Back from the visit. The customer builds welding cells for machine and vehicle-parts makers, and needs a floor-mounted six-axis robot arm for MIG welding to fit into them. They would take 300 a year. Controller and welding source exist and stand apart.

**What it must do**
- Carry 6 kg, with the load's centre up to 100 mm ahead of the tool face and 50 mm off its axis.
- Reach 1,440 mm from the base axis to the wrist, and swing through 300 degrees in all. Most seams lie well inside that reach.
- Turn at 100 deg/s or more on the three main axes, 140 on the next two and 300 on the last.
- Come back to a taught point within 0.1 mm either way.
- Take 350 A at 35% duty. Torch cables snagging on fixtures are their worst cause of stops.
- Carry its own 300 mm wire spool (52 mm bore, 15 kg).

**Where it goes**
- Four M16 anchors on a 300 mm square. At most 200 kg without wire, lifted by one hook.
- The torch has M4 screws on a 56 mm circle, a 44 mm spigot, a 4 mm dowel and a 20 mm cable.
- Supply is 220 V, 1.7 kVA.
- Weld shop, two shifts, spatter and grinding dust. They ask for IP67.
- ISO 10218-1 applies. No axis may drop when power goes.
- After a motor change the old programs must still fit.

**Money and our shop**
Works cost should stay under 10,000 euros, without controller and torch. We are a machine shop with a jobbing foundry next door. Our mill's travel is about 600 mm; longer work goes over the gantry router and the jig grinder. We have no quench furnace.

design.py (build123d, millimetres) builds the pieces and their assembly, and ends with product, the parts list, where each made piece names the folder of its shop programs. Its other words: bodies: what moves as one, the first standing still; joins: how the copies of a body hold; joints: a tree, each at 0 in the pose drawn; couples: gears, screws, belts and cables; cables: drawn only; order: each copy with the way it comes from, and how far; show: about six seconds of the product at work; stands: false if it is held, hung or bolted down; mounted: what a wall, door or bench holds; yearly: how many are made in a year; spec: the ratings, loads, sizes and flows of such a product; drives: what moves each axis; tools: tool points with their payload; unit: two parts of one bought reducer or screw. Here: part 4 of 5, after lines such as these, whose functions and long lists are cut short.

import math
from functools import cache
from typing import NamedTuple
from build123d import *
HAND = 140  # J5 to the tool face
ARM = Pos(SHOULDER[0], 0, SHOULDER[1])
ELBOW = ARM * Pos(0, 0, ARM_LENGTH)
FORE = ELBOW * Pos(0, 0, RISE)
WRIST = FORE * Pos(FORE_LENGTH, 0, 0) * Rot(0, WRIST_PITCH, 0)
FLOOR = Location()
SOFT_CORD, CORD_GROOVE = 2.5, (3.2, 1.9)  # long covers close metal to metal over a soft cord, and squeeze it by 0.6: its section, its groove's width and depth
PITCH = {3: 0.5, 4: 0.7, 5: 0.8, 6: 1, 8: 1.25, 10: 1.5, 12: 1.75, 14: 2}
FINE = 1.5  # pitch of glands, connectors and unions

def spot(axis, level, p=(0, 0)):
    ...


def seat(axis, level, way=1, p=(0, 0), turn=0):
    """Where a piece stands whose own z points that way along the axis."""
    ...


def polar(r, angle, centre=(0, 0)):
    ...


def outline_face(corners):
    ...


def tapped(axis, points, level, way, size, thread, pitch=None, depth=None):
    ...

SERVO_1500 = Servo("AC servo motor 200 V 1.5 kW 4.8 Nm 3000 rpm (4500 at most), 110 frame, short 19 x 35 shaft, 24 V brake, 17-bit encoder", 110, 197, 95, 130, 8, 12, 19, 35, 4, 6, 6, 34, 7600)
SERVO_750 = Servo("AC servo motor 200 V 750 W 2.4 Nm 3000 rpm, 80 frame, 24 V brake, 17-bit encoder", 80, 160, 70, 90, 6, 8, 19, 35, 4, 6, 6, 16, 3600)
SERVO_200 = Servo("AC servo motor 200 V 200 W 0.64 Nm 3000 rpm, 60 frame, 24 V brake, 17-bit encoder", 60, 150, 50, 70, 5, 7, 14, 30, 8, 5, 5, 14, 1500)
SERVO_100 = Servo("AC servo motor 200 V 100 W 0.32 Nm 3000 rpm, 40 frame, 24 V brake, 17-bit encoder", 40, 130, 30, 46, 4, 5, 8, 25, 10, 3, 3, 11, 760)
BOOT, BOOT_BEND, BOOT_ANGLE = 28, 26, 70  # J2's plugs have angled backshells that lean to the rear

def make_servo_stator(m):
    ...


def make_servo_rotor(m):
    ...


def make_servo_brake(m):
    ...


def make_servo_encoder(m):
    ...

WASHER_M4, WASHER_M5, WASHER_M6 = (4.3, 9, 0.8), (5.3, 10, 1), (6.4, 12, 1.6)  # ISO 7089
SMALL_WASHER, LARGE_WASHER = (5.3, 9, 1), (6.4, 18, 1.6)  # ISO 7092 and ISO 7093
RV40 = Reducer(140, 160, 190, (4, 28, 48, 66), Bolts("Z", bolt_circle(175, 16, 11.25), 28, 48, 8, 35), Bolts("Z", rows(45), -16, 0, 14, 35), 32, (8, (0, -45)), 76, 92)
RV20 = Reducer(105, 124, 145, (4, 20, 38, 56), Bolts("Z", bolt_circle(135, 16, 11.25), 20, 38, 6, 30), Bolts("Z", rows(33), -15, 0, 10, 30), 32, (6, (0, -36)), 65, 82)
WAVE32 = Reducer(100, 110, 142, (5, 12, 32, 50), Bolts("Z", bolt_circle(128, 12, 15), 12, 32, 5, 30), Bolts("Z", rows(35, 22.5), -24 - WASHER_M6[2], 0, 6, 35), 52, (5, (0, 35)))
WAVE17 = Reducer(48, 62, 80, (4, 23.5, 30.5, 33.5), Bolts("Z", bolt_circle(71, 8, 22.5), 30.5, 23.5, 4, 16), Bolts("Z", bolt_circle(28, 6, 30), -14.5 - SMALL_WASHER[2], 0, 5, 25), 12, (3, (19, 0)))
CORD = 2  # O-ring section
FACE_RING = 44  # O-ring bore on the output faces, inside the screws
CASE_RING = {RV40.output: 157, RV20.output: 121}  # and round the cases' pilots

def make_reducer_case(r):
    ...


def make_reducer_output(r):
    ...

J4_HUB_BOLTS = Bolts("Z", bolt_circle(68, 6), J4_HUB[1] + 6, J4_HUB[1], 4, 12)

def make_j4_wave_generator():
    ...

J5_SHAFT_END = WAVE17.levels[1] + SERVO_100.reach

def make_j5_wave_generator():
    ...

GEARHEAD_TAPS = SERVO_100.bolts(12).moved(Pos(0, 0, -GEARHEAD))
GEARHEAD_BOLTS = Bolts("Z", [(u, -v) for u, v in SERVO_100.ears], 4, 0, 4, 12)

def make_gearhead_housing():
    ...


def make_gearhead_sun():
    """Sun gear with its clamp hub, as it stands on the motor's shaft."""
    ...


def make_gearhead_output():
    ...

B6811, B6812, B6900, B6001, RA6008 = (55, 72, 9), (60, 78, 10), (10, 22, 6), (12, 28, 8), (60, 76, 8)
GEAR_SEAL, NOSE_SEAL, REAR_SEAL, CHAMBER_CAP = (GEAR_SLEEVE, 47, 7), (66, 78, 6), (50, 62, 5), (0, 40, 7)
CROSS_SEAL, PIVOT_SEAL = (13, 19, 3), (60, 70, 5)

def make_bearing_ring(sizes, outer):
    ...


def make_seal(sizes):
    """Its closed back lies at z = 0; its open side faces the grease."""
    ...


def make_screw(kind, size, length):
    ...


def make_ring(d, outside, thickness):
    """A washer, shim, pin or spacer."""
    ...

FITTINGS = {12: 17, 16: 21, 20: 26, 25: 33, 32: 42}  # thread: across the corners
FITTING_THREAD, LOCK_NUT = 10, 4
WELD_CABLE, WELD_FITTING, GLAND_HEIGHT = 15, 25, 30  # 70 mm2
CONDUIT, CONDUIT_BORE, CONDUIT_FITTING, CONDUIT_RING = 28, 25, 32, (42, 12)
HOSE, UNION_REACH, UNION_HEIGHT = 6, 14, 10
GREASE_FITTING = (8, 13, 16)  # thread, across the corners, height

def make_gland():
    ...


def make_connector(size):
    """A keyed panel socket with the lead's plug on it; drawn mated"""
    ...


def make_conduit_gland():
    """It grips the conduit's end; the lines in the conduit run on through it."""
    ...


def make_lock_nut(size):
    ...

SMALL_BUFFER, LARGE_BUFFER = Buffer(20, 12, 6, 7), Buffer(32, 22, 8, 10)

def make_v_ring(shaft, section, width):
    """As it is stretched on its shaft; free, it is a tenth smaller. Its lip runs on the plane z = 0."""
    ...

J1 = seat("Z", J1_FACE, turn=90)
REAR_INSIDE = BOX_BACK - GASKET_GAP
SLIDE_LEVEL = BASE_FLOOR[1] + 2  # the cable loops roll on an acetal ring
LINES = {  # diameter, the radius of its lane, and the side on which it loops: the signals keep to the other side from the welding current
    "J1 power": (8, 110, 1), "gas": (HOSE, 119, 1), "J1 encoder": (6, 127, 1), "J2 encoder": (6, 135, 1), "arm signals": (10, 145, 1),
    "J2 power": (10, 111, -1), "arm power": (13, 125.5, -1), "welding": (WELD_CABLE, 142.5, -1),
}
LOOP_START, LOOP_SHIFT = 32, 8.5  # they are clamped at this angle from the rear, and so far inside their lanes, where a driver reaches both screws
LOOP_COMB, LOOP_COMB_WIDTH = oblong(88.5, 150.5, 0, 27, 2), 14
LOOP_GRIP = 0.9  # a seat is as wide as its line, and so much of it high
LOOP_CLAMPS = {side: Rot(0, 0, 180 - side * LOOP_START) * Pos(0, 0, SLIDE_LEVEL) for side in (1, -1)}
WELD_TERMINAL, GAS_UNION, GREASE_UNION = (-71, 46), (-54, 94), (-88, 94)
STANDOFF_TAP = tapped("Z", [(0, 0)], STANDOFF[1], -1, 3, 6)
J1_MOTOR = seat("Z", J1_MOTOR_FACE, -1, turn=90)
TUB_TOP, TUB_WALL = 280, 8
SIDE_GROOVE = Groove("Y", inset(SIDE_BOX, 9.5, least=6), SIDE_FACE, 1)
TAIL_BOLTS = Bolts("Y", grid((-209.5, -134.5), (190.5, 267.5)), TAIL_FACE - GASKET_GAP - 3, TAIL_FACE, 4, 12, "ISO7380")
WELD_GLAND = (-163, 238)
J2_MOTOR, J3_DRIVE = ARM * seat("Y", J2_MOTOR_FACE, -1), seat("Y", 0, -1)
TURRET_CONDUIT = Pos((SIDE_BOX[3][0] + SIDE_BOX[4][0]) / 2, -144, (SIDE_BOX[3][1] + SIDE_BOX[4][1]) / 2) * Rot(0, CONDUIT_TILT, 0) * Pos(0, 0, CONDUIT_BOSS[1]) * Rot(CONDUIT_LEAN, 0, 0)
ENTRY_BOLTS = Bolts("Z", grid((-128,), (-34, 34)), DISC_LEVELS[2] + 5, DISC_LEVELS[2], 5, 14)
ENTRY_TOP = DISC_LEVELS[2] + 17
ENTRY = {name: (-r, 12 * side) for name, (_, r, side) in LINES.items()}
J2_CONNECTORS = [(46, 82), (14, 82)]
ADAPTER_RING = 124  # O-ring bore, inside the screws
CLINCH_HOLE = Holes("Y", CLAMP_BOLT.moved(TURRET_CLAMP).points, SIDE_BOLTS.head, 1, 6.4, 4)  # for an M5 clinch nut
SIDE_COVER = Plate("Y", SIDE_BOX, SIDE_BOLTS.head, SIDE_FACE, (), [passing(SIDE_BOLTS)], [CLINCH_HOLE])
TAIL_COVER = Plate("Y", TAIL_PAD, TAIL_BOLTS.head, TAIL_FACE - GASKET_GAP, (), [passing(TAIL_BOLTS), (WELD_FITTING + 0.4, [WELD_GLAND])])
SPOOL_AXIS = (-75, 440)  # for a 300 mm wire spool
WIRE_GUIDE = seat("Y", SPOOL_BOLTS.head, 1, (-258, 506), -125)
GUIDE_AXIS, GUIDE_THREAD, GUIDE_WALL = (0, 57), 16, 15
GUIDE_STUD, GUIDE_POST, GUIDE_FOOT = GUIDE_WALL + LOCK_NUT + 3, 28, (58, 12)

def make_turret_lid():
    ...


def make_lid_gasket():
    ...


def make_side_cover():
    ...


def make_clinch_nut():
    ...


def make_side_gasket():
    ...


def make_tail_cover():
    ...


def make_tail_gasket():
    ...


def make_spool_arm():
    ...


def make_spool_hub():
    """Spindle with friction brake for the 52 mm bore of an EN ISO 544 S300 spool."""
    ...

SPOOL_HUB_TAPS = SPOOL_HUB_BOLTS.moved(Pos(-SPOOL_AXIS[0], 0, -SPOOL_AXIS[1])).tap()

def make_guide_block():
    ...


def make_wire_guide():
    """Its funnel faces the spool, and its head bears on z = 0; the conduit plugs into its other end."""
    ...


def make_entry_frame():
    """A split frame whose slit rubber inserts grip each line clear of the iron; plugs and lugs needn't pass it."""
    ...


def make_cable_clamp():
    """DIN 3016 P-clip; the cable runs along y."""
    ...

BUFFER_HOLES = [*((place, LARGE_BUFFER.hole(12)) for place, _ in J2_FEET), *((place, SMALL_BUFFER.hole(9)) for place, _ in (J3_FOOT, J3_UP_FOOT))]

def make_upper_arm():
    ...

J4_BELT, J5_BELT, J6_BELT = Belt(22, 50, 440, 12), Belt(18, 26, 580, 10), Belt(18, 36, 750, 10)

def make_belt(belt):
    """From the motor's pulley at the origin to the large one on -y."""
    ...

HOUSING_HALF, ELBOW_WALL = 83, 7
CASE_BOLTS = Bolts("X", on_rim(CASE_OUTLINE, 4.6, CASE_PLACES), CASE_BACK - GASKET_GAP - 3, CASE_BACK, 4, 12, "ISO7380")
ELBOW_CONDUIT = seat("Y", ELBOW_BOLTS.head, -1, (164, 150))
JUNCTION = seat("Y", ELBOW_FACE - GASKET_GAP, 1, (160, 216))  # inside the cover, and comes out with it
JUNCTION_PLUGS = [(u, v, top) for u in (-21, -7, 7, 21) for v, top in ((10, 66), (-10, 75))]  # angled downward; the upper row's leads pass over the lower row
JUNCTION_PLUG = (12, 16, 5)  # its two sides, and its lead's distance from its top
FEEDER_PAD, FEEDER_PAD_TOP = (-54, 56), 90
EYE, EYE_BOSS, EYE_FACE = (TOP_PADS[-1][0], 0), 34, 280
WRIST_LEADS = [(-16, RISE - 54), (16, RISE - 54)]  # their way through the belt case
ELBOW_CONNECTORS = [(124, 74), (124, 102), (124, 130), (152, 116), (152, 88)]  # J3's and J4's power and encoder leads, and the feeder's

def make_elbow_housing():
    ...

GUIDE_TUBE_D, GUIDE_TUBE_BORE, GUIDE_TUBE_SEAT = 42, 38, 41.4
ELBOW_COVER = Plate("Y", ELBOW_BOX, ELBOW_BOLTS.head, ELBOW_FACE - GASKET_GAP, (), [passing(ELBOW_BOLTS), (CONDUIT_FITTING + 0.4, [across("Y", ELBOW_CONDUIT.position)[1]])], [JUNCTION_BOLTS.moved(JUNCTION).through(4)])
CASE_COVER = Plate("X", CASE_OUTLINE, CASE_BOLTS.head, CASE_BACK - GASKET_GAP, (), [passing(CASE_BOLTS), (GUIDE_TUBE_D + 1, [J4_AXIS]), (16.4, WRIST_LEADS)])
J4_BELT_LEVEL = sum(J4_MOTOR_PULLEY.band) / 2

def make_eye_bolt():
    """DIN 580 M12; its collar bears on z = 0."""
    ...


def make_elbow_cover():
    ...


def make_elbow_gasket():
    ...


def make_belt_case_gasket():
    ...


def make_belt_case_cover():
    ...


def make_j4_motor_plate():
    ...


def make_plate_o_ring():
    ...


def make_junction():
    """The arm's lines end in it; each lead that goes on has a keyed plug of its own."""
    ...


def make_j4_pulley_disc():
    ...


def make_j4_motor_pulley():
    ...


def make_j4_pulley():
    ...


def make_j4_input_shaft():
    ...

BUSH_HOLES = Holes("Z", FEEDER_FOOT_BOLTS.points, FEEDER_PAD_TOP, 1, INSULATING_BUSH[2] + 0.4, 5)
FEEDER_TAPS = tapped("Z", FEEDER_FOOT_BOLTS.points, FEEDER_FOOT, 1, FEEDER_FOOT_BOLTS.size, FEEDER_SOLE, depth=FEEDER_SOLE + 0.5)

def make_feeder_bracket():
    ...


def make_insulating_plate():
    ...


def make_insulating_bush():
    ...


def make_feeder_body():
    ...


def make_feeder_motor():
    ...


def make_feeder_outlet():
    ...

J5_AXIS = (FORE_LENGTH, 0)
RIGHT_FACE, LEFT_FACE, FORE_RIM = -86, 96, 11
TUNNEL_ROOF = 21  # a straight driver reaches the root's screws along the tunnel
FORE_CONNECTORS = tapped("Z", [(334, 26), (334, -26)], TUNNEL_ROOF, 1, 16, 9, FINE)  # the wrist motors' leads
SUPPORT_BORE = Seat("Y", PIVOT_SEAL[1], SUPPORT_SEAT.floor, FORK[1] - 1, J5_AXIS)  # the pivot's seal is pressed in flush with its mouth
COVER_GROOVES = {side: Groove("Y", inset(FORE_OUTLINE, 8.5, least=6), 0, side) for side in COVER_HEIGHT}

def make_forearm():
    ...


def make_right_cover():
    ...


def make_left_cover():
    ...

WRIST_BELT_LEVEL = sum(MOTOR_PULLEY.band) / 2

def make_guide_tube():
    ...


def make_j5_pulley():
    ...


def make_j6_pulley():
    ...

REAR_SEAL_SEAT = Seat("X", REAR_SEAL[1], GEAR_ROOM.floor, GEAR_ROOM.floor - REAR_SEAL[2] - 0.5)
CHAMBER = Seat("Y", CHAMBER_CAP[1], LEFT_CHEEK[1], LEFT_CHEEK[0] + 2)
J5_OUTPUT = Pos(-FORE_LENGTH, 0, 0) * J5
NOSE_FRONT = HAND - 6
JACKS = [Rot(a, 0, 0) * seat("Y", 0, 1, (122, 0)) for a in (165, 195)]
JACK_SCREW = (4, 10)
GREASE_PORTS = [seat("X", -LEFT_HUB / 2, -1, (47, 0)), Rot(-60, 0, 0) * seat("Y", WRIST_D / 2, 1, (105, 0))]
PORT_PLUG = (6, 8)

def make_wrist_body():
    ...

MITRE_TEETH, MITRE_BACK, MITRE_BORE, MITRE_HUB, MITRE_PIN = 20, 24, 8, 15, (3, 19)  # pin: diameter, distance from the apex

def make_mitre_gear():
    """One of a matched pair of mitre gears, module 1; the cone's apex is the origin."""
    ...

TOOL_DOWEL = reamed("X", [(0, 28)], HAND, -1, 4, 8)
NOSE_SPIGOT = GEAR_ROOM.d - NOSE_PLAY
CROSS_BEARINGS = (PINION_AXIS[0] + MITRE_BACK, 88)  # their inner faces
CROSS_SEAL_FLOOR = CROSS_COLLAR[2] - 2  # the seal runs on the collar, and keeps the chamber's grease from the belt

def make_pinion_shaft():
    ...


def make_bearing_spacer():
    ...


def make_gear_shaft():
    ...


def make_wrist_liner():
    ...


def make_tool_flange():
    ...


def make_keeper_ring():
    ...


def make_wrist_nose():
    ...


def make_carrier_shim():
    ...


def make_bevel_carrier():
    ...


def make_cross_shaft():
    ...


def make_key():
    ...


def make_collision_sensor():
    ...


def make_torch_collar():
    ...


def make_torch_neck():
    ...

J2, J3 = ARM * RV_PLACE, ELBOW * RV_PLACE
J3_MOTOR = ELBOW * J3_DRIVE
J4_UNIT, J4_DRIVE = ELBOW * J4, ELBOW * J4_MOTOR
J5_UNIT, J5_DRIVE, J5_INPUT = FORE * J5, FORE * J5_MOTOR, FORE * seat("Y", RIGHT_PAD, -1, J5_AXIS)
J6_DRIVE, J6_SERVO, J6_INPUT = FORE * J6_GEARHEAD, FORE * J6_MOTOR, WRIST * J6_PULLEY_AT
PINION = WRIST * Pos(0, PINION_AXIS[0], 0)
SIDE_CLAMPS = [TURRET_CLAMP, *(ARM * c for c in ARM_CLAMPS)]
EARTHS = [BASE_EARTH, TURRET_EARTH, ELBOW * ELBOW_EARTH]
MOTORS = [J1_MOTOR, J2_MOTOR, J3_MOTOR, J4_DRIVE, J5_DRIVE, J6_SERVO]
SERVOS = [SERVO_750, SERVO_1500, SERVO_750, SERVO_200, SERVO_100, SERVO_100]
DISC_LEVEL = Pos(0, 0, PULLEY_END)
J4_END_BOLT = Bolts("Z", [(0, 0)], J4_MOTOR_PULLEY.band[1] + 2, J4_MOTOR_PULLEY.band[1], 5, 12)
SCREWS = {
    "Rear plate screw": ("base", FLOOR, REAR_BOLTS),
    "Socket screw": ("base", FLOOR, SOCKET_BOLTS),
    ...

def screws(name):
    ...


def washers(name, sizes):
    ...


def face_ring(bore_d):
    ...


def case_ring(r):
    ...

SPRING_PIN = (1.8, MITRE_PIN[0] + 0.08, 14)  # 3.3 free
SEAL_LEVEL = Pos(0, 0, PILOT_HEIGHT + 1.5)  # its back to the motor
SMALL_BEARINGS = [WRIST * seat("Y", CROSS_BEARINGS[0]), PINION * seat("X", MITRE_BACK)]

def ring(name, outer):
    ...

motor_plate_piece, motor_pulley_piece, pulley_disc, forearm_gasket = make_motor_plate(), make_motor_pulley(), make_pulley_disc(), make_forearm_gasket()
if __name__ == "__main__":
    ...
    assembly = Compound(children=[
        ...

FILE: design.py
        J1_MOTOR * face_ring(ADAPTER_RING),  # Flange O-ring-1
        *[place * case_ring(RV40) for place in (J1, J2)],  # Large case O-ring
        J3 * case_ring(RV20),  # Small case O-ring-1
        *[place * SEAL_LEVEL * make_seal(GEAR_SEAL) for place in MOTORS[:3]],  # Input gear seal
        *[place * make_servo_stator(SERVO_750) for place in (J1_MOTOR, J3_MOTOR)],  # 750 W stator
        *[place * make_servo_rotor(SERVO_750) for place in (J1_MOTOR, J3_MOTOR)],  # 750 W rotor
        *[place * make_servo_brake(SERVO_750) for place in (J1_MOTOR, J3_MOTOR)],  # 750 W brake
        *[place * make_servo_encoder(SERVO_750) for place in (J1_MOTOR, J3_MOTOR)],  # 750 W encoder
        J2_MOTOR * make_servo_stator(SERVO_1500),  # 1500 W stator-1
        J2_MOTOR * make_servo_rotor(SERVO_1500),  # 1500 W rotor-1
        J2_MOTOR * make_servo_brake(SERVO_1500),  # 1500 W brake-1
        J2_MOTOR * make_servo_encoder(SERVO_1500),  # 1500 W encoder-1
        J4_DRIVE * make_servo_stator(SERVO_200),  # 200 W stator-1
        J4_DRIVE * make_servo_rotor(SERVO_200),  # 200 W rotor-1
        J4_DRIVE * make_servo_brake(SERVO_200),  # 200 W brake-1
        J4_DRIVE * make_servo_encoder(SERVO_200),  # 200 W encoder-1
        *[place * make_servo_stator(SERVO_100) for place in MOTORS[4:]],  # 100 W stator
        *[place * make_servo_rotor(SERVO_100) for place in MOTORS[4:]],  # 100 W rotor
        *[place * make_servo_brake(SERVO_100) for place in MOTORS[4:]],  # 100 W brake
        *[place * make_servo_encoder(SERVO_100) for place in MOTORS[4:]],  # 100 W encoder
        FLOOR * make_entry_frame(),  # Entry frame-1
        FLOOR * make_lid_gasket(),  # Lid gasket-1
        FLOOR * make_turret_lid(),  # Turret lid-1
        FLOOR * make_side_gasket(),  # Side gasket-1
        FLOOR * make_side_cover(),  # Side cover-1
        seat("Y", SIDE_COVER.b, 1, CLINCH_HOLE.points[0]) * make_clinch_nut(),  # Clinch nut-1
        FLOOR * make_tail_gasket(),  # Tail gasket-1
        FLOOR * make_tail_cover(),  # Tail cover-1
        seat("Y", TAIL_BOLTS.head, -1, WELD_GLAND) * make_gland(),  # Gland M25-1
        seat("Y", TAIL_COVER.b, 1, WELD_GLAND) * make_lock_nut(WELD_FITTING),  # Lock nut M25-1
        seat("X", REAR_INSIDE, 1, WELD_TERMINAL) * make_lock_nut(20),  # Lock nut M20-1
        *[seat("Z", TUB_TOP, 1, at) * make_connector(20) for at in J2_CONNECTORS],  # Connector M23
        *[place * make_conduit_gland() for place in (TURRET_CONDUIT, ELBOW * ELBOW_CONDUIT)],  # Conduit gland
        ELBOW * ELBOW_CONDUIT * seat("Z", ELBOW_COVER.a - ELBOW_COVER.b, -1) * make_lock_nut(CONDUIT_FITTING),  # Lock nut M32-1
        *[place * make_cable_clamp() for place in SIDE_CLAMPS],  # Cable clamp
        FLOOR * make_spool_arm(),  # Spool arm-1
        Pos(SPOOL_AXIS[0], 0, SPOOL_AXIS[1]) * make_spool_hub(),  # Spool hub-1
        WIRE_GUIDE * make_guide_block(),  # Guide block-1
        WIRE_GUIDE * seat("X", -GUIDE_WALL / 2, -1, GUIDE_AXIS) * make_wire_guide(),  # Wire guide-1
        ARM * make_upper_arm(),  # Upper arm-1
        ELBOW * make_elbow_housing(),  # Elbow housing-1
        ELBOW * seat("Z", EYE_FACE, 1, EYE) * make_eye_bolt(),  # Eye bolt-1
        ELBOW * make_elbow_gasket(),  # Elbow gasket-1
        ELBOW * make_elbow_cover(),  # Elbow cover-1
        ELBOW * make_belt_case_gasket(),  # Belt case gasket-1
        ELBOW * make_belt_case_cover(),  # Belt case cover-1
        ELBOW * JUNCTION * make_junction(),  # Junction block-1
        *[ELBOW * seat("Y", HOUSING_HALF, 1, at) * make_connector(16) for at in ELBOW_CONNECTORS],  # Connector M17
        *[ELBOW * seat("X", CASE_BOLTS.head, -1, at) * make_connector(16) for at in WRIST_LEADS],  # Connector M17
        *[FORE * seat("Z", TUNNEL_ROOF, -1, at) * make_connector(16) for at in FORE_CONNECTORS.points],  # Connector M17
        *[ELBOW * seat("X", CASE_COVER.b, 1, at) * make_lock_nut(16) for at in WRIST_LEADS],  # Lock nut M16
        WIRE_GUIDE * seat("X", GUIDE_WALL / 2, 1, GUIDE_AXIS) * make_lock_nut(GUIDE_THREAD),  # Lock nut M16-3
        *[seat("X", REAR_INSIDE, 1, at) * make_lock_nut(12) for at in (GAS_UNION, GREASE_UNION)],  # Lock nut M12
        J4_UNIT * make_reducer_case(WAVE32),  # J4 reducer case-1
        J4_UNIT * make_reducer_output(WAVE32),  # J4 reducer output-1
        J4_UNIT * make_j4_wave_generator(),  # J4 wave generator-1
        FORE * make_j4_input_shaft(),  # J4 input shaft-1
        ring("6811", False),  # 6811 inner ring-1
        ring("6811", True),  # 6811 outer ring-1
        FORE * make_j4_pulley(),  # J4 pulley-1
        J4_DRIVE * make_j4_motor_plate(),  # J4 motor plate-1
        J4_DRIVE * make_plate_o_ring(),  # Plate O-ring-1
        *washers("J4 plate screw", WASHER_M5),  # Washer M5
        *washers("Wire guide screw", WASHER_M5),  # Washer M5
        J4_DRIVE * make_j4_motor_pulley(),  # J4 motor pulley-1
        J4_DRIVE * Pos(0, 0, J4_END_BOLT.face) * make_j4_pulley_disc(),  # J4 pulley disc-1
        J4_DRIVE * Pos(0, 0, J4_BELT_LEVEL) * make_belt(J4_BELT),  # J4 belt-1
        ELBOW * make_feeder_bracket(),  # Feeder bracket-1
        ELBOW * make_insulating_plate(),  # Insulating plate-1
        *[ELBOW * seat("Z", FEEDER_PAD_TOP, 1, at) * make_insulating_bush() for at in BUSH_HOLES.points],  # Insulating bush
        *washers("Feeder screw", LARGE_WASHER),  # Large washer M6
        ELBOW * make_feeder_body(),  # Feeder body-1
        ELBOW * make_feeder_motor(),  # Feeder motor-1
        ELBOW * make_feeder_outlet(),  # Feeder outlet-1
        FORE * make_forearm(),  # Forearm-1
        FORE * make_guide_tube(),  # Guide tube-1
        *washers("J4 output screw", WASHER_M6),  # Washer M6
        *washers("J5 output screw", SMALL_WASHER),  # Small washer M5
        FORE * seat("X", CASE_BOLTS.head, -1) * make_v_ring(GUIDE_TUBE_D, 5, 7),  # J4 V-ring-1
        J5_UNIT * make_reducer_case(WAVE17),  # J5 reducer case-1
        WRIST * J5_OUTPUT * make_reducer_output(WAVE17),  # J5 reducer output-1
        J5_UNIT * make_j5_wave_generator(),  # J5 wave generator-1
        J6_DRIVE * make_gearhead_housing(),  # J6 gearbox housing-1
        J6_DRIVE * make_gearhead_output(),  # J6 gearbox output-1
        J6_SERVO * make_gearhead_sun(),  # J6 gearbox sun-1
        *[place * motor_plate_piece for place in (J5_DRIVE, J6_DRIVE)],  # Motor plate
        *washers("J5 plate screw", WASHER_M4),  # Washer M4
        *washers("J6 plate screw", WASHER_M4),  # Washer M4
        *washers("Pinion keeper screw", WASHER_M4),  # Washer M4
        *washers("Loop clamp screw", WASHER_M4),  # Washer M4
        *[place * motor_pulley_piece for place in (J5_DRIVE, J6_DRIVE)],  # Motor pulley
        J5_INPUT * make_j5_pulley(),  # J5 pulley-1
        J6_INPUT * make_j6_pulley(),  # J6 pulley-1
        *[place * DISC_LEVEL * pulley_disc for place in (J5_DRIVE, J6_DRIVE, J5_INPUT, J6_INPUT)],  # Pulley disc
        J5_DRIVE * Pos(0, 0, WRIST_BELT_LEVEL) * make_belt(J5_BELT),  # J5 belt-1
        J6_DRIVE * Pos(0, 0, WRIST_BELT_LEVEL) * make_belt(J6_BELT),  # J6 belt-1
        *[FORE * Pos(0, y, 0) * forearm_gasket for y in (RIGHT_FACE + SOFT_CORD - 2 * CORD_GROOVE[1], LEFT_FACE)],  # Forearm gasket

        FORE * Pos(0, RIGHT_FACE, 0) * make_right_cover(),  # Right cover-1
        FORE * Pos(0, LEFT_FACE, 0) * make_left_cover(),  # Left cover-1
        WRIST * make_wrist_body(),  # Wrist body-1
        WRIST * seat("Y", CHAMBER.floor) * make_seal(CHAMBER_CAP),  # Chamber cap-1
        *[WRIST * place * Pos(0, 0, -0.5) * make_screw("ISO4026", *PORT_PLUG) for place in GREASE_PORTS],  # Wrist grease plug
        FORE * seat("Y", SUPPORT_BORE.mouth, -1, J5_AXIS) * make_seal(PIVOT_SEAL),  # Pivot seal-1
        WRIST * seat("Y", CROSS_SEAL_FLOOR, -1) * make_seal(CROSS_SEAL),  # Cross shaft seal-1
        WRIST * make_carrier_shim(),  # Carrier shim-1
        WRIST * make_bevel_carrier(),  # Bevel carrier-1
        ring("6812", False),  # 6812 inner ring-1
        ring("6812", True),  # 6812 outer ring-1
        WRIST * make_cross_shaft(),  # Cross shaft-1
        WRIST * make_key(),  # Key-1
        *[place * make_bearing_ring(B6900, False) for place in SMALL_BEARINGS],  # 6900 inner ring
        *[place * make_bearing_ring(B6900, True) for place in SMALL_BEARINGS],  # 6900 outer ring
        ring("6900-2RS", False),  # 6900-2RS inner ring-1
        ring("6900-2RS", True),  # 6900-2RS outer ring-1
        WRIST * seat("Y", CROSS_BEARINGS[1] + B6900[2]) * make_ring(10.1, 14, 1),  # Shim-1
        PINION * seat("Y", 0, 1) * make_mitre_gear(),  # Mitre gear-1
        PINION * seat("X", 0, 1) * make_mitre_gear(),  # Mitre gear-2
        PINION * seat("Y", MITRE_PIN[1]) * seat("X", -7) * make_ring(*SPRING_PIN),  # Cross pin-1
        PINION * seat("Y", -7, 1, (MITRE_PIN[1], 0)) * make_ring(*SPRING_PIN),  # Cross pin-2
        PINION * make_pinion_shaft(),  # Pinion shaft-1
        PINION * make_bearing_spacer(),  # Bearing spacer-1
        ring("6001", False),  # 6001 inner ring-1
        ring("6001", True),  # 6001 outer ring-1
        WRIST * seat("X", REAR_SEAL_SEAT.floor) * make_seal(REAR_SEAL),  # Rear wrist seal-1
        WRIST * make_gear_shaft(),  # Gear shaft-1
        WRIST * make_wrist_liner(),  # Wrist liner-1
        ring("RA6008", False),  # RA6008 inner ring-1
        ring("RA6008", True),  # RA6008 outer ring-1
        WRIST * make_keeper_ring(),  # Keeper ring-1
        WRIST * make_wrist_nose(),  # Wrist nose-1
        *[WRIST * place * Pos(0, 0, NOSE_SPIGOT / 2 + JACK_SCREW[1]) * make_screw("ISO4026", *JACK_SCREW) for place in JACKS],  # Jack screw
        WRIST * seat("X", NOSE_FRONT, -1) * make_seal(NOSE_SEAL),  # Front wrist seal-1
        WRIST * make_tool_flange(),  # Tool flange-1
        WRIST * seat("X", HAND - TOOL_DOWEL.thread, 1, TOOL_DOWEL.points[0]) * make_ring(0, 4, 12),  # Tool dowel-1
        WRIST * make_collision_sensor(),  # Collision sensor-1
        WRIST * make_torch_collar(),  # Torch collar-1
        WRIST * make_torch_neck(),  # Torch neck-1
        *screws("Rear plate screw"),  # Rear plate screw
        *screws("Socket screw"),  # Socket screw
        *screws("Base earth screw"),  # Base earth screw
        *screws("Battery lid screw"),  # Battery lid screw
        *screws("Floor plug"),  # Floor plug
        *screws("J1 stop screw"),  # J1 stop screw
        *screws("Loop clamp screw"),  # Loop clamp screw
        *screws("Board screw"),  # Board screw
        *screws("J1 output screw"),  # J1 output screw
        *screws("J1 case screw"),  # J1 case screw
        *screws("J1 flange screw"),  # J1 flange screw
        *screws("J2 vent plug"),  # J2 vent plug
        *screws("J1 motor screw"),  # J1 motor screw
        *screws("J1 gear screw"),  # J1 gear screw
        *screws("Entry frame screw"),  # Entry frame screw
        *screws("Turret earth screw"),  # Turret earth screw
        *screws("Turret lid screw"),  # Turret lid screw
        *screws("Side cover screw"),  # Side cover screw
        *screws("Tail cover screw"),  # Tail cover screw
        *screws("Turret clamp screw"),  # Turret clamp screw
        *screws("Spool arm screw"),  # Spool arm screw
        *screws("Spool hub screw"),  # Spool hub screw
        *screws("Wire guide screw"),  # Wire guide screw
        *screws("J2 case screw"),  # J2 case screw
        *screws("J2 motor screw"),  # J2 motor screw
        *screws("J2 gear screw"),  # J2 gear screw
        *screws("J2 output screw"),  # J2 output screw
        *screws("J3 output screw"),  # J3 output screw
        *screws("Grease plug"),  # Grease plug
        *screws("Arm clamp screw"),  # Arm clamp screw
        *screws("Upper clamp screw"),  # Upper clamp screw
        *screws("J3 case screw"),  # J3 case screw
        *screws("J3 vent plug"),  # J3 vent plug
        *screws("J3 motor screw"),  # J3 motor screw
        *screws("J3 gear screw"),  # J3 gear screw
        *screws("J4 case screw"),  # J4 case screw
        *screws("J4 plate screw"),  # J4 plate screw
        *screws("J4 motor screw"),  # J4 motor screw
        *screws("J4 disc screw"),  # J4 disc screw
        *screws("J4 shaft screw"),  # J4 shaft screw
        *screws("J4 pulley screw"),  # J4 pulley screw
        *screws("Belt case screw"),  # Belt case screw
        *screws("Elbow earth screw"),  # Elbow earth screw
        *screws("Elbow cover screw"),  # Elbow cover screw
        *screws("Junction screw"),  # Junction screw
        *screws("Bracket screw"),  # Bracket screw
        *screws("Feeder screw"),  # Feeder screw
        *screws("J4 output screw"),  # J4 output screw
        *screws("Zero hole plug"),  # Zero hole plug
        *screws("J5 case screw"),  # J5 case screw
        *screws("J5 plate screw"),  # J5 plate screw
        *screws("J6 plate screw"),  # J6 plate screw
        *screws("J5 motor screw"),  # J5 motor screw
        *screws("J6 gearbox screw"),  # J6 gearbox screw
        *screws("J6 motor screw"),  # J6 motor screw
        *screws("J5 disc screw"),  # J5 disc screw
        *screws("J5 pulley screw"),  # J5 pulley screw
        *screws("J6 disc screw"),  # J6 disc screw
        *screws("J6 pulley screw"),  # J6 pulley screw
        *screws("Right cover screw"),  # Right cover screw
        *screws("Left cover screw"),  # Left cover screw
        *screws("J5 output screw"),  # J5 output screw
        *screws("Carrier screw"),  # Carrier screw
        *screws("Pinion keeper screw"),  # Pinion keeper screw
        *screws("Keeper ring screw"),  # Keeper ring screw
        *screws("Nose screw"),  # Nose screw
        *screws("Tool flange screw"),  # Tool flange screw
        *screws("Sensor screw"),  # Sensor screw
    ])


# ================================================================ the product
def at(place, p=(0, 0, 0)):
    return [round(c, 3) for c in (place * Pos(*p)).position]


def way(place, d=(0, 0, 1)):
    return [round(c, 5) for c in ((place * Pos(*d)).position - place.position).normalized()]


def some(name, *numbers):
    return [f"{name}-{k}" for k in numbers]


def ones(*names):
    return [f"{name}-1" for name in names]


def every(name):
    return some(name, *range(1, len(SCREWS[name][2].points) + 1))


def made(material, finish, *names):
    return {name: {"folder": name.lower().replace(" ", "_"), "material": material, "finish": finish} for name in names}


def unit(name, finish="steel", material="steel", grams=None, holes=(), **more):
    threads = [t for h in holes for t in h.threads()] + more.pop("threads", [])
    return {"bought": name, "finish": finish, "material": material, **({"grams": grams} if grams else {}), **({"threads": threads} if threads else {}), **more}


def stud(d, length, pitch=FINE):
    return [{"male": True, "d": d, "pitch": pitch, "from": [0, 0, 0], "to": [0, 0, -length]}]


def buffer_piece(b):
    return unit(f"polyurethane buffer {b.d} x {b.height} with M{b.size} stud", "black rubber", "TPU", threads=stud(b.size, b.stud, PITCH[b.size]))


def cord_piece(groove):
    length = outline_face(groove.middle).outer_wire().length
    return unit(f"O-ring {round(length / math.pi - SOFT_CORD)} x {SOFT_CORD}, spliced from soft cord of 50 Shore", "black rubber", "rubber NBR")


def servo_pieces(size, m):
    shares = {"stator": 0.55, "rotor": 0.2, "brake": 0.2, "encoder": 0.05}
    return {f"{size} {part}": unit(m.name, "steel" if part == "rotor" else DARK, "steel", round(share * m.grams), [m.end_thread()] * (part == "rotor")) for part, share in shares.items()}


def cycloidal_pieces(joint, name, r, grams):
    return {f"{joint} reducer case": unit(name, grams=grams[0]), f"{joint} reducer shaft": unit(name, grams=grams[1], holes=[r.output_bolts.tap()]), f"{joint} input gear": unit(name, grams=200)}


def bearing_pieces(name, bought, grams):
    return {f"{name} inner ring": unit(bought, grams=round(0.45 * grams)), f"{name} outer ring": unit(bought, grams=round(0.55 * grams))}


def servo(size, k):
    """The fixed parts of a motor."""
    return [f"{size} {part}-{k}" for part in ("stator", "brake", "encoder")]


def rings(name, k=1):
    return [f"{name} inner ring-{k}", f"{name} outer ring-{k}"]


def put(copies, place=FLOOR, d=(0, 0, 1), travel=40):
    return {"put": [copies] if isinstance(copies, str) else copies, "from": way(place, d), "travel": travel}


def first(copies):
    return {"put": [copies] if isinstance(copies, str) else copies}


def fasten(name, well=0):
    _, link, b = SCREWS[name]
    return put(every(name), link, tuple(spot(b.axis, -b.way)), b.length + 2 + well)


def group(name, *steps_):
    return {"group": name, "steps": list(steps_)}


def stretched_on(copy):
    return {"put": [copy], "in_place": "opened"}  # a closed rubber ring is stretched over the pilot into its groove


def closed(cover, screw, *fitted, travel=40, path=None):
    """A cover with its gasket glued on or its cord laid in, what else is fitted to it, and its screws."""
    _, link, b = SCREWS[screw]
    out = tuple(spot(b.axis, -b.way))
    seals = [put(seal, link, tuple(spot(b.axis, b.way))) for on, seal in (GASKETS | CORDS).items() if on == cover]
    return [group(cover, first(cover), *seals, *fitted),
            {"put": ["@" + cover], "path": path} if path else put("@" + cover, link, out, travel), fasten(screw)]


def geared_motor(joint, size, k, place, path=([0, 80, 0],), well=0):
    return [group(f"{joint} motor", first(servo(size, k) + [f"{size} rotor-{k}"]), put(f"{joint} input gear-1", place, UP, 35), fasten(f"{joint} gear screw")),
            {"put": [f"@{joint} motor"], "path": list(path)}, fasten(f"{joint} motor screw", well)]


def earthed(k, screw, well):
    return [put(f"Toothed washer-{k}", EARTHS[k - 1], UP, well), put(f"Earth lug-{k}", EARTHS[k - 1], UP, well), fasten(screw, well)]


def hinge(name, on, moves, place, axis, limits=None):
    return {"name": name, "type": "hinge", "on": on, "moves": moves, "at": at(place), "axis": way(place, axis), **({"range": limits} if limits else {})}


def run(body, place, *points):
    """Points of a cable on one body, each with its heading."""
    return [[body, at(place, p), way(place, d)] for p, d in points]


def cable(d, *runs, finish="black rubber"):
    return {"d": d, "finish": finish, "through": [point for r in runs for point in r]}


UP, DOWN, AHEAD, BACK, LEFT, RIGHT = (0, 0, 1), (0, 0, -1), (1, 0, 0), (-1, 0, 0), (0, 1, 0), (0, -1, 0)
RED, BLACK, DARK = "#c8281a paint", "#1c1c1c paint", "#2e2e2e paint"
J4_UNIT_NAME = "hollow strain wave reducer size 32, 50:1, bore 44, with crossed-roller bearing"
J5_UNIT_NAME = "strain wave reducer size 17, 80:1, input shaft, with crossed-roller bearing"
GEARHEAD_NAME = "planetary gearbox 40 frame, 5:1, 8 arcmin"
FEEDER_NAME = "robot MIG feed unit 24 V 70 W, four driven rolls"
GASKETS = {"Connector plate-1": "Rear gasket-1", "Battery lid-1": "Battery gasket-1", "Turret lid-1": "Lid gasket-1", "Tail cover-1": "Tail gasket-1",
           "Belt case cover-1": "Belt case gasket-1", "Elbow cover-1": "Elbow gasket-1"}
CORDS = {"Right cover-1": "Forearm gasket-1", "Left cover-1": "Forearm gasket-2"}
TORCH_NAME = "air-cooled robot MIG torch 350 A with collision sensor"

PIECES = {
    **made("ductile iron", BLACK, "Base"),
    **made("ductile iron", RED, "Turret", "Upper arm"),
    **made("aluminium A356", RED, "Elbow housing", "Forearm", "Wrist body"),
    **made("aluminium A356", BLACK, "Right cover", "Left cover"),
    **made("mild steel S235", BLACK, "Connector plate", "Battery lid", "Side cover", "Tail cover", "Elbow cover", "Spool arm", "Feeder bracket"),
    **made("mild steel S235", RED, "Turret lid", "Belt case cover"),
    **made("mild steel S235", "zinc steel", "J4 motor plate", "Motor plate", "J4 pulley disc", "Pulley disc", "Keeper ring"),
    **made("rubber NBR", "black rubber", "Rear gasket", "Battery gasket", "Tail gasket", "Belt case gasket", "Elbow gasket"),
    **made("foam", "black rubber", "Lid gasket"),
    **made("steel DC01", "steel", "Carrier shim"),
    **made("acetal (POM)", "light grey plastic", "Insulating plate", "Slide ring", "Loop clamp", "Power loop clamp"),
    **made("acetal (POM)", "black plastic", "Wrist liner", "Guide block"),
    **made("aluminium 6061-T6", "aluminium", "J1 motor flange", "Guide tube", "J4 pulley", "J4 motor pulley", "Motor pulley", "J5 pulley"),
    **made("aluminium 6061-T6", RED, "Wrist nose"),
    **made("steel C45", "steel", "J4 input shaft", "Bevel carrier", "Cross shaft", "Bearing spacer", "J6 pulley"),
    **made("steel C45", "blackened steel", "Tool flange"),
    **made("alloy steel 42CrMo4", "steel", "Pinion shaft", "Gear shaft"),
    **made("alloy steel 42CrMo4", "blackened steel", "Stop block"),
    **made("FR4", "green", "Battery board"),
    **servo_pieces("1500 W", SERVO_1500), **servo_pieces("750 W", SERVO_750), **servo_pieces("200 W", SERVO_200), **servo_pieces("100 W", SERVO_100),
    **cycloidal_pieces("J1", "cycloidal reducer RV-40E, 153:1", RV40, (3100, 6000)),
    **cycloidal_pieces("J2", "cycloidal reducer RV-40E, 153:1", RV40, (3100, 6000)),
    **cycloidal_pieces("J3", "cycloidal reducer RV-20E, 121:1", RV20, (1700, 2800)),
    "J4 reducer case": unit(J4_UNIT_NAME, grams=1300),
    "J4 reducer output": unit(J4_UNIT_NAME, grams=1200, holes=[WAVE32.output_bolts.tap()]),
    "J4 wave generator": unit(J4_UNIT_NAME, grams=600, holes=[J4_HUB_BOLTS.tap()]),
    "J5 reducer case": unit(J5_UNIT_NAME, grams=330),
    "J5 reducer output": unit(J5_UNIT_NAME, grams=250, holes=[WAVE17.output_bolts.tap()]),
    "J5 wave generator": unit(J5_UNIT_NAME, grams=90, holes=[SERVO_100.end_thread(J5_SHAFT_END)]),
    "J6 gearbox housing": unit(GEARHEAD_NAME, "aluminium", grams=230, holes=[GEARHEAD_TAPS.tap(), GEARHEAD_BOLTS.tap()]),
    "J6 gearbox output": unit(GEARHEAD_NAME, grams=45, holes=[SERVO_100.end_thread()]),
    "J6 gearbox sun": unit(GEARHEAD_NAME, grams=30),
    **bearing_pieces("6811", "sealed ball bearing 6811-2RS, 55 x 72 x 9", 83), **bearing_pieces("6812", "sealed ball bearing 6812-2RS, 60 x 78 x 10", 104),
    **bearing_pieces("6900", "BEARING 6900", 10), **bearing_pieces("6900-2RS", "sealed ball bearing 6900-2RS, 10 x 22 x 6", 10), **bearing_pieces("6001", "BEARING 6001", 22),
    **bearing_pieces("RA6008", "crossed-roller bearing RA6008, 60 x 76 x 8", 90),
    **{f"J{k} belt": unit(f"timing belt HTD {b.length}-5M-{b.width}", "black rubber", "rubber CR", round(b.length * b.width / 250)) for k, b in ((4, J4_BELT), (5, J5_BELT), (6, J6_BELT))},
    "Mitre gear": unit("case-hardened mitre gear, module 1, 20 teeth, bore 8, one of a lapped pair", grams=20),
    "Cross pin": unit("slotted spring pin ISO 8752 3 x 14", "blackened steel", "spring steel"),
    "Tool dowel": {"bought": "ISO2338 4x12"},
    **{f"Dowel {d}": unit(f"hardened diamond locating pin {d} x {2 * d}, shank m6") for d in (r.dowel[0] for r in (RV40, RV20, WAVE32, WAVE17))},
    "Jack screw": {"bought": f"ISO4026 M{JACK_SCREW[0]}x{JACK_SCREW[1]}", "finish": "blackened steel"},
    "Wrist grease plug": {"bought": f"ISO4026 M{PORT_PLUG[0]}x{PORT_PLUG[1]}", "finish": "blackened steel"},
    "Key": unit("parallel key DIN 6885 B 3 x 3, cut to 7 long"),
    "Shim": unit("shim washer 10 x 14 x 1"),
    "Face O-ring": {"bought": f"ORING {FACE_RING}x{CORD}"},
    "Flange O-ring": {"bought": f"ORING {ADAPTER_RING}x{CORD}"},
    "Large case O-ring": {"bought": f"ORING {CASE_RING[RV40.output]}x{CORD}"},
    "Small case O-ring": {"bought": f"ORING {CASE_RING[RV20.output]}x{CORD}"},
    "Plate O-ring": unit("O-ring 86 x 2", "black rubber", "rubber NBR"),
    "Side gasket": cord_piece(SIDE_GROOVE),
    "Forearm gasket": cord_piece(COVER_GROOVES[1]),
    "Cross shaft seal": unit("radial shaft seal G 13 x 19 x 3", "black rubber", "rubber NBR"),
    "Pivot seal": unit("radial shaft seal 60 x 70 x 5", "black rubber", "rubber NBR"),
    "Input gear seal": unit("radial shaft seal 30 x 47 x 7", "black rubber", "rubber FKM"),
    "Front wrist seal": unit("radial shaft seal 66 x 78 x 6", "black rubber", "rubber NBR"),
    "Rear wrist seal": unit("radial shaft seal 50 x 62 x 5", "black rubber", "rubber NBR"),
    "Chamber cap": unit("sealing cap VK 40 x 7", "black rubber", "rubber NBR"),
    "J1 V-ring": unit("V-ring seal VL-325", "black rubber", "rubber NBR"),
    "J4 V-ring": unit("V-ring seal VA-40", "black rubber", "rubber NBR"),
    "Small buffer": buffer_piece(SMALL_BUFFER),
    "Large buffer": buffer_piece(LARGE_BUFFER),
    "Insulating bush": unit("shoulder washer for M6, 8 x 3.5 with 22 x 2 collar", "light grey plastic", "PA6-GF30"),
    "Gas union": unit("push-in bulkhead union M12x1.5 for 6 mm hose", "brass", "brass", threads=stud(12, UNION_REACH)),
    "Grease union": unit("capped bulkhead grease port M12x1.5 for 6 mm tube", "brass", "brass", threads=stud(12, UNION_REACH)),
    "Grease fitting": unit("straight grease fitting M8 for 6 mm tube", "brass", "brass", threads=stud(GREASE_FITTING[0], GREASE_FITTING[0], PITCH[GREASE_FITTING[0]])),
    "Gland M25": unit("cable gland M25x1.5, IP68", "black plastic", "PA6", threads=stud(WELD_FITTING, FITTING_THREAD)),
    "Conduit gland": unit("conduit gland M32x1.5 for 28 mm conduit, IP67", "#c8281a plastic", "PA6", threads=stud(CONDUIT_FITTING, FITTING_THREAD)),
    "Connector M17": unit("keyed panel socket and plug size M17, M16x1.5, up to 7 power or 17 mixed contacts, 250 V 14 A, IP67", DARK, "zinc", 45, threads=stud(16, FITTING_THREAD)),
    "Connector M23": unit("keyed panel socket and plug size M23, M20x1.5, 8 contacts, 630 V 30 A, IP67", DARK, "zinc", 110, threads=stud(20, FITTING_THREAD)),
    **{f"Lock nut M{size}": unit(f"gland lock nut M{size}x1.5", "brass", "brass", holes=[tapped("Z", [(0, 0)], 0, 1, size, LOCK_NUT, FINE)]) for size in FITTINGS},
    "Entry frame": unit("split cable entry frame with strain-relief inserts for 8 lines", "black plastic", "PA6-GF30 V0", 70),
    "Socket": unit("heavy-duty bulkhead socket size 10B, two levers, pin insert, code A, 42 contacts, 250 V 10 A", "#55585a paint", "aluminium", 190),
    "Signal socket": unit("heavy-duty bulkhead socket size 10B, two levers, sleeve insert, code B, 42 gilt contacts, 250 V 10 A", "#55585a paint", "aluminium", 190),
    "Welding terminal": unit("insulated welding panel socket 50-70, 400 A", "black plastic", "bakelite", 50, threads=stud(20, 10)),
    "Earth lug": unit("ring terminal M5, 2.5 mm2", "brass", "copper"),
    "Toothed washer": unit("serrated lock washer DIN 6798 A 5.3", "zinc steel"),
    "Junction block": unit("junction block for 8 keyed plugs, power and signal screened apart, 500 V 16 A", "grey plastic", "PBT-GF30 V0", 160),
    "Cable clamp": unit("P-clip DIN 3016, 15 mm", "zinc steel"),
    "Spool hub": unit("wire spool spindle with brake", "black plastic", "PA6-GF30", 350, [SPOOL_HUB_TAPS]),
    "Wire guide": unit("wire conduit quick coupling M16x1.5 with hardened inlet funnel", "blackened steel", grams=50, threads=stud(GUIDE_THREAD, GUIDE_STUD)),
    "Feeder body": unit(FEEDER_NAME, "#c4c6c4 paint", "aluminium", 2100, [FEEDER_TAPS]),
    "Feeder motor": unit(FEEDER_NAME, "#c9c3a0 paint", grams=1700),
    "Feeder outlet": unit(FEEDER_NAME, "brass", "brass", 70),
    "Collision sensor": unit(TORCH_NAME, DARK, "aluminium", 950),
    "Torch collar": unit(TORCH_NAME, "brass", "brass", 120),
    "Torch neck": unit(TORCH_NAME, "#8c8c8c paint", "copper", 290),
    "Standoff": unit("blind self-clinching standoff M3 x 10", "zinc steel", holes=[STANDOFF_TAP]),
    "Backup cell": unit("lithium cell 3.6 V, size AA, in holder Keystone 2460", "black plastic", "PA6", 22),
    "Eye bolt": unit("eye bolt DIN 580 M12, 340 kg", "zinc steel", grams=180, threads=stud(12, 20.5, PITCH[12])),
    "Clinch nut": {"bought": "CLINCH M5"},
    "Washer M4": {"bought": "ISO7089 M4"},
    "Washer M5": {"bought": "ISO7089 M5"},
    "Washer M6": {"bought": "ISO7089 M6"},  # 300 HV
    "Small washer M5": unit("washer ISO 7092 5.3 x 9 x 1, 300 HV"),
    "Large washer M6": unit("washer ISO 7093 6.4 x 18 x 1.6", "zinc steel"),
    **{name: {"bought": f"{b.kind} M{b.size}x{b.length}", "finish": "blackened steel"} for name, (_, _, b) in SCREWS.items()},
}

BODIES = {
    "base": ones("Base", "J1 reducer shaft"),
    "turret": ones("Turret", "J1 motor flange", "Flange O-ring", "J1 reducer case", "J2 reducer case", "Entry frame", "Lid gasket", "Turret lid", "Side gasket", "Side cover", "Tail gasket", "Tail cover",
                   "Gland M25", "Lock nut M25", "Clinch nut", "Conduit gland", "Cable clamp", "Spool arm", "Spool hub", "Guide block", "Wire guide")
    + servo("750 W", 1) + servo("1500 W", 1) + some("Large case O-ring", 1, 2) + some("Input gear seal", 1, 2) + some("Connector M23", 1, 2) + some("Washer M5", 5, 6)
    + ["Lock nut M16-3", "Toothed washer-2", "Earth lug-2", "Grease union-2", "Grease fitting-2"],
    "upper arm": ones("Upper arm", "J2 reducer shaft", "J3 reducer shaft", "Dowel 6") + some("Face O-ring", 2, 3) + some("Large buffer", 1, 2) + some("Cable clamp", 2, 3) + some("Small buffer", 3, 4) + ["Dowel 8-2"],
    "elbow": ones("Elbow housing", "Eye bolt", "J3 reducer case", "Small case O-ring", "Elbow gasket", "Elbow cover", "Junction block", "Lock nut M32", "Belt case gasket", "Belt case cover", "J4 reducer case",
                  "6811 outer ring", "J4 motor plate", "Plate O-ring", "J4 belt", "Feeder bracket", "Insulating plate", "Feeder body", "Feeder motor", "Feeder outlet")
    + servo("750 W", 2) + servo("200 W", 1) + ["Input gear seal-3", "Conduit gland-2", "Gas union-2", "Toothed washer-3", "Earth lug-3"] + some("Connector M17", *range(1, 8)) + some("Lock nut M16", 1, 2)
    + some("Washer M5", 1, 2, 3, 4) + some("Insulating bush", 1, 2, 3, 4) + some("Large washer M6", 1, 2, 3, 4),
    "forearm": ones("Forearm", "J4 reducer output", "Dowel 5", "Guide tube", "J4 V-ring", "J5 reducer case", "J6 gearbox housing", "J5 belt", "J6 belt", "Right cover", "Left cover", "6812 outer ring", "Pivot seal")
    + servo("100 W", 1) + servo("100 W", 2) + some("Motor plate", 1, 2) + some("Washer M4", *range(1, 9)) + some("Forearm gasket", 1, 2) + some("Connector M17", 8, 9) + some("Washer M6", *range(1, 7)),
    "wrist": ones("Wrist body", "J5 reducer output", "Dowel 3", "Chamber cap", "Carrier shim", "Bevel carrier", "6812 inner ring", "6001 outer ring", "RA6008 outer ring", "Rear wrist seal", "Keeper ring",
                  "Wrist nose", "Front wrist seal", "Cross shaft seal", "6900-2RS outer ring") + some("6900 outer ring", 1, 2) + some("Wrist grease plug", 1, 2)
    + some("Washer M4", 9, 10) + some("Small washer M5", *range(1, 7)) + some("Jack screw", 1, 2),
    "flange": ones("Tool flange", "Gear shaft", "Wrist liner", "RA6008 inner ring", "Tool dowel", "Collision sensor", "Torch collar", "Torch neck"),
    "J1 rotor": ones("750 W rotor", "J1 input gear"),
    "J2 rotor": ones("1500 W rotor", "J2 input gear"),
    "J3 rotor": ["750 W rotor-2", "J3 input gear-1"],
    "J4 input": ones("J4 wave generator", "J4 input shaft", "6811 inner ring", "J4 pulley"),
    "J4 rotor": ones("200 W rotor", "J4 motor pulley", "J4 pulley disc"),
    "J5 input": ones("J5 wave generator", "J5 pulley") + ["Pulley disc-3"],
    "J5 rotor": ones("100 W rotor", "Motor pulley", "Pulley disc"),
    "J6 pinion": ones("Pinion shaft", "Bearing spacer", "6001 inner ring") + ["6900 inner ring-2", "Mitre gear-2", "Cross pin-2"],
    "J6 cross shaft": ones("Cross shaft", "Key", "Shim", "Mitre gear", "Cross pin", "J6 pulley", "6900 inner ring", "6900-2RS inner ring") + ["Pulley disc-4"],
    "J6 gearbox shaft": ["J6 gearbox output-1", "Motor pulley-2", "Pulley disc-2"],
    "J6 rotor": ["100 W rotor-2", "J6 gearbox sun-1"],
}
BODIES = {body: copies + [c for name in SCREWS if SCREWS[name][0] == body for c in every(name)] for body, copies in BODIES.items()}

ORDER = [
    first("Base-1"), fasten("Floor plug", 150), *earthed(1, "Base earth screw", 150), put("Slide ring-1", FLOOR, UP, 160), put("Grease fitting-1", FLOOR, BACK, 20),
    put(ones("Loop clamp", "Power loop clamp"), FLOOR, UP, 150), put(some("Washer M4", 11, 12, 13, 14), FLOOR, UP, 130), fasten("Loop clamp screw", 120),
    put("Stop block-1"), fasten("J1 stop screw"), put("Small buffer-1", FLOOR, LEFT, 12), put("Small buffer-2", FLOOR, RIGHT, 12), put("J1 V-ring-1"),
    *closed("Battery lid-1", "Battery lid screw", put(some("Standoff", 1, 2, 3, 4), travel=12), group("battery board", first("Battery board-1"), put("Backup cell-1", FLOOR, DOWN, 20)),
            put("@battery board", FLOOR, DOWN), fasten("Board screw")),
    group("turret", first("Turret-1"),
          group("J1 flange", first("J1 motor flange-1"), put("Input gear seal-1"), put("Flange O-ring-1"), put("Grease fitting-2")), put("@J1 flange", FLOOR, DOWN, 70), fasten("J1 flange screw"),
          group("J1 reducer", first(ones("J1 reducer case", "J1 reducer shaft")), stretched_on("Large case O-ring-1"), put("Face O-ring-1", FLOOR, DOWN, 10), put("Dowel 8-1", FLOOR, DOWN)),
          put("@J1 reducer", FLOOR, DOWN, 60), fasten("J1 case screw")),
    put("@turret", FLOOR, UP, 130), fasten("J1 output screw"),
    put("Entry frame-1", FLOOR, UP, 170), fasten("Entry frame screw"), *earthed(2, "Turret earth screw", 150), put("Grease union-2", FLOOR, LEFT),
    *geared_motor("J1", "750 W", 1, J1_MOTOR, ([0, 0, 70], [-40, 0, 0], [0, 0, 200]), 180),
    *closed("Turret lid-1", "Turret lid screw", path=[[0, 0, 12], [-60, 0, 0], [0, 0, 40]]), put(some("Connector M23", 1, 2), travel=12), put("Conduit gland-1", TURRET_CONDUIT, UP, 20),
    put("Side gasket-1", FLOOR, RIGHT), *closed("Side cover-1", "Side cover screw", put("Clinch nut-1", FLOOR, LEFT)),
    *closed("Tail cover-1", "Tail cover screw", put("Gland M25-1", FLOOR, RIGHT), put("Lock nut M25-1", FLOOR, LEFT)),
    group("J2 reducer", first(ones("J2 reducer case", "J2 reducer shaft")), stretched_on("Large case O-ring-2"), put("Face O-ring-2", FLOOR, RIGHT, 10), put("Dowel 8-2", FLOOR, RIGHT)),
    put("@J2 reducer", FLOOR, RIGHT, 90), fasten("J2 case screw"), put("Input gear seal-2", FLOOR, LEFT),
    *geared_motor("J2", "1500 W", 1, J2_MOTOR), fasten("J2 vent plug"),
    group("upper arm", first("Upper arm-1"), *(put(copy, ARM * place, UP, 15) for copy, (place, _) in zip(some("Large buffer", 1, 2) + some("Small buffer", 3, 4), BUFFER_HOLES))),
    put("@upper arm", ARM, RIGHT, 50), fasten("J2 output screw"),
    group("elbow", first("Elbow housing-1"), put("Eye bolt-1", ELBOW, UP, 25),
          group("J3 reducer", first(ones("J3 reducer case", "J3 reducer shaft")), stretched_on("Small case O-ring-1"), put("Face O-ring-3", ELBOW, RIGHT, 10), put("Dowel 6-1", ELBOW, RIGHT)),
          put("@J3 reducer", ELBOW, RIGHT, 80), fasten("J3 case screw"), put("Input gear seal-3", ELBOW, LEFT),
          *geared_motor("J3", "750 W", 2, J3_MOTOR), fasten("J3 vent plug"),
          group("J4 reducer", first(ones("J4 reducer case", "J4 reducer output", "J4 wave generator")), put("J4 input shaft-1", ELBOW, BACK), fasten("J4 shaft screw")),
          put("@J4 reducer", ELBOW, AHEAD, 190), fasten("J4 case screw"), put(rings("6811"), ELBOW, BACK, 60), put("J4 pulley-1", ELBOW, BACK, 50), fasten("J4 pulley screw"),
          group("J4 plate", first("J4 motor plate-1"), put("Plate O-ring-1", ELBOW, AHEAD, 10)), put("@J4 plate", ELBOW, BACK, 60),
          put(some("Washer M5", 1, 2, 3, 4), ELBOW, BACK), fasten("J4 plate screw"),
          put(servo("200 W", 1) + ["200 W rotor-1"], ELBOW, AHEAD, 60), fasten("J4 motor screw"),
          put("J4 motor pulley-1", ELBOW, BACK), put("J4 belt-1", ELBOW, BACK), put("J4 pulley disc-1", ELBOW, BACK), fasten("J4 disc screw"),
          *closed("Belt case cover-1", "Belt case screw", put(some("Connector M17", 6, 7), ELBOW, BACK), put(some("Lock nut M16", 1, 2), ELBOW, AHEAD), travel=20),
          put(some("Connector M17", *range(1, 6)) + ["Gas union-2"], ELBOW, LEFT, 16), *earthed(3, "Elbow earth screw", 220),
          *closed("Elbow cover-1", "Elbow cover screw", put("Conduit gland-2", ELBOW, RIGHT), put("Lock nut M32-1", ELBOW, LEFT), put("Junction block-1", ELBOW, LEFT), fasten("Junction screw"), travel=80)),
    put("@elbow", ARM, LEFT, 45), fasten("J3 output screw"), fasten("Grease plug"),
    group("forearm", first("Forearm-1"), put("Dowel 5-1", FORE, BACK), put("Guide tube-1", FORE, BACK), put("Pivot seal-1", FORE, LEFT)), put("@forearm", FORE, AHEAD, 230),
    put(some("Washer M6", *range(1, 7)), FORE, AHEAD, 500), fasten("J4 output screw", 470), put(some("Connector M17", 8, 9), FORE, DOWN, 120), put("J4 V-ring-1", FORE, BACK, 20),
    group("wrist", first("Wrist body-1"), put("Dowel 3-1", WRIST, RIGHT), put("Rear wrist seal-1", WRIST, AHEAD, 50),
          *(put(f"Wrist grease plug-{k + 1}", WRIST * place, UP, 12) for k, place in enumerate(GREASE_PORTS))),
    put("@wrist", WRIST, AHEAD, 120),
    put(ones("J5 reducer case", "J5 reducer output", "J5 wave generator"), FORE, RIGHT, 60), fasten("J5 case screw"),
    put(some("Small washer M5", *range(1, 7)), FORE, LEFT, 140), fasten("J5 output screw"), fasten("Zero hole plug"), put("Chamber cap-1", FORE, LEFT, 80),
    group("pinion", first("Pinion shaft-1"), put(rings("6001"), WRIST, BACK, 100), put("Bearing spacer-1", WRIST, BACK, 90), put(rings("6900", 2), WRIST, BACK),
          put("Mitre gear-2", WRIST, BACK, 20), put("Cross pin-2", WRIST, LEFT, 20)),
    put("@pinion", WRIST, AHEAD, 130), put(some("Washer M4", 9, 10), WRIST, AHEAD), fasten("Pinion keeper screw"),
    group("carrier", first("Bevel carrier-1"), put("Cross shaft seal-1", WRIST, RIGHT), put(rings("6812"), WRIST, RIGHT), put("Carrier shim-1", WRIST, RIGHT),
          group("cross shaft", first("Cross shaft-1"), put(rings("6900", 1), WRIST, RIGHT), put("Mitre gear-1", WRIST, RIGHT, 20), put("Cross pin-1", WRIST, AHEAD, 20)),
          put("@cross shaft", WRIST, RIGHT, 50), put(rings("6900-2RS"), WRIST, LEFT), put("Shim-1", WRIST, LEFT), put("Key-1", WRIST, AHEAD, 10)),
    put("@carrier", WRIST, LEFT, 50), fasten("Carrier screw"),
    group("output", first("Wrist nose-1"), put(rings("RA6008"), WRIST, BACK), put("Keeper ring-1", WRIST, BACK), fasten("Keeper ring screw"), put("Front wrist seal-1", WRIST, AHEAD),
          put("Gear shaft-1", WRIST, BACK), put("Wrist liner-1", WRIST, AHEAD, 70), put("Tool flange-1", WRIST, AHEAD), fasten("Tool flange screw"), put("Tool dowel-1", WRIST, AHEAD)),
    put("@output", WRIST, AHEAD, 60), *(put(f"Jack screw-{k + 1}", WRIST * place, UP, 14) for k, place in enumerate(JACKS)), fasten("Nose screw"),
    group("J5 motor", first("Motor plate-1"), put(servo("100 W", 1) + ["100 W rotor-1"], J5_DRIVE, DOWN), fasten("J5 motor screw"), put("Motor pulley-1", J5_DRIVE)),
    put("@J5 motor", J5_DRIVE, UP, 160), put(some("Washer M4", 1, 2, 3, 4), J5_DRIVE), fasten("J5 plate screw"),
    put("J5 pulley-1", J5_DRIVE), put("J5 belt-1", J5_DRIVE), put(some("Pulley disc", 1, 3), J5_DRIVE), fasten("J5 disc screw"), fasten("J5 pulley screw"),
    group("J6 motor", first("Motor plate-2"), put(ones("J6 gearbox housing", "J6 gearbox output", "J6 gearbox sun"), J6_DRIVE, DOWN), fasten("J6 gearbox screw"),
          put(servo("100 W", 2) + ["100 W rotor-2"], J6_DRIVE, DOWN), fasten("J6 motor screw"), put("Motor pulley-2", J6_DRIVE)),
    put("@J6 motor", J6_DRIVE, UP, 200), put(some("Washer M4", 5, 6, 7, 8), J6_DRIVE), fasten("J6 plate screw"),
    put("J6 pulley-1", J6_DRIVE), put("J6 belt-1", J6_DRIVE), put(some("Pulley disc", 2, 4), J6_DRIVE), fasten("J6 disc screw"), fasten("J6 pulley screw"),
    *closed("Right cover-1", "Right cover screw"), *closed("Left cover-1", "Left cover screw"),
    *closed("Connector plate-1", "Rear plate screw", put(ones("Socket", "Signal socket"), FLOOR, BACK), fasten("Socket screw"), put(ones("Welding terminal", "Gas union", "Grease union"), FLOOR, BACK),
            put(["Lock nut M20-1"] + some("Lock nut M12", 1, 2), FLOOR, AHEAD)),
    group("feeder", first("Feeder bracket-1"), put("Insulating plate-1", ELBOW), put(ones("Feeder body", "Feeder motor", "Feeder outlet"), ELBOW),
          put(some("Insulating bush", 1, 2, 3, 4), ELBOW, DOWN), put(some("Large washer M6", 1, 2, 3, 4), ELBOW, DOWN), fasten("Feeder screw")),
    put("@feeder", ELBOW, BACK, 120), fasten("Bracket screw"),
    group("spool holder", first("Spool arm-1"), put("Spool hub-1", FLOOR, LEFT), fasten("Spool hub screw"), put("Guide block-1", FLOOR, LEFT), put(some("Washer M5", 5, 6), FLOOR, LEFT, 70),
          fasten("Wire guide screw"), put("Wire guide-1", WIRE_GUIDE, BACK), put("Lock nut M16-3", WIRE_GUIDE, AHEAD)),
    put("@spool holder", FLOOR, LEFT), fasten("Spool arm screw"),
    put(some("Cable clamp", 1, 2, 3), FLOOR, RIGHT), fasten("Turret clamp screw"), fasten("Arm clamp screw"), fasten("Upper clamp screw"),
    put(ones("Collision sensor", "Torch collar", "Torch neck"), WRIST, AHEAD), fasten("Sensor screw", 80),
]

def mouth(body, k, plug_number):
    """Where a lead goes straight into a motor's plug."""
    return run(body, MOTORS[k], (SERVOS[k].plugs[plug_number], (0, -1, 0)))


def elbow_plug(body, k, plug_number, d):
    """Where a lead goes into the side of an angled plug, heading d in the motor's coordinates."""
    m = SERVOS[k]
    return run(body, MOTORS[k], (Vector(m.plugs[plug_number]) - Vector(0, 0.45 * m.plug, 0) - Vector(d) * (m.plug / 2 + 1.5), d))


def boot(plug_number):
    """Where a lead goes into the backshell of one of J2's plugs."""
    _, y, z = SERVO_1500.plugs[plug_number]
    return run("turret", J2_MOTOR, ((*polar(BOOT_BEND, BOOT_ANGLE, (-BOOT_BEND, y)), z), (*polar(1, BOOT_ANGLE - 90), 0)))


def j1_loop(name, start, *swing):
    """From the rear plate through its seat in the clamp, round the slide ring, up in a U that rolls as J1 turns, and back under the turret to the entry frame."""
    d, r, side = LINES[name]

    def leg(z, turn, angles):
        return [((*polar(r, 180 - side * a), z), (*polar(turn, 90 * side - side * a), 0)) for a in angles]
    low, high, far = SLIDE_LEVEL + d / 2 + 0.4, 122, 130
    rise, apex = 12 + math.degrees(50 / r), far + math.degrees((high - low) / 2 / r)
    seated = [((r - LOOP_SHIFT, k * side * LOOP_COMB_WIDTH / 2, LOOP_GRIP * d / 2), (0, -side, 0)) for k in (1, -1)]
    return (run("base", FLOOR, (start, AHEAD), *swing) + run("base", LOOP_CLAMPS[side], *seated) + run("base", FLOOR, *leg(low, 1, (72, 100, far)))
            + run("turret", FLOOR, ((*polar(r, 180 - side * apex), (low + high) / 2), UP), *leg(high, -1, (far, 98, 65, rise)), ((*ENTRY[name], ENTRY_BOLTS.face), UP), ((*ENTRY[name], ENTRY_TOP), UP)))


CONDUIT_WAY = (run("turret", TURRET_CONDUIT, ((0, 0, CONDUIT_RING[1]), UP))
               + run("upper arm", ARM, ((0, -164, -20), (0, 0.2, 1)), ((-12, -138, 110), (-0.15, 0, 1)), ((-32, -134, 300), UP), ((-12, -130, 500), (0.1, 0, 1)))
               + run("elbow", ELBOW, ((26, -176, 50), (0.4, -0.6, 0.7)), ((98, -230, 108), (1, 0, 0.65)), ((146, -205, 139), (0.8, 1, 0.5))) + run("elbow", ELBOW * ELBOW_CONDUIT, ((0, 0, CONDUIT_RING[1]), DOWN)))


def in_conduit(u, v):
    """A line's way through both glands and the conduit, so far off their middle."""
    way_ = run("turret", TURRET_CONDUIT, ((0, 0, -FITTING_THREAD), UP)) + CONDUIT_WAY + run("elbow", ELBOW * ELBOW_CONDUIT, ((0, 0, -FITTING_THREAD), DOWN))
    aside, points = Vector(LEFT), []
    for body, p, d in way_:
        aside = (aside - Vector(d) * aside.dot(Vector(d))).normalized()
        points.append([body, [round(c, 2) for c in Vector(p) + aside * u + aside.cross(Vector(d)) * v], d])
    return points


def from_junction(k, *points):
    """From one of the junction block's plugs, down beside the tunnel round J4's shaft."""
    u, v, top = JUNCTION_PLUGS[k]
    x, y, z = at(JUNCTION, (u, v + JUNCTION_PLUG[1] / 2, top - JUNCTION_PLUG[2]))
    return run("elbow", ELBOW, ((x, y, z), DOWN), ((x, y, z - JUNCTION_PLUG[1]), DOWN), *points)
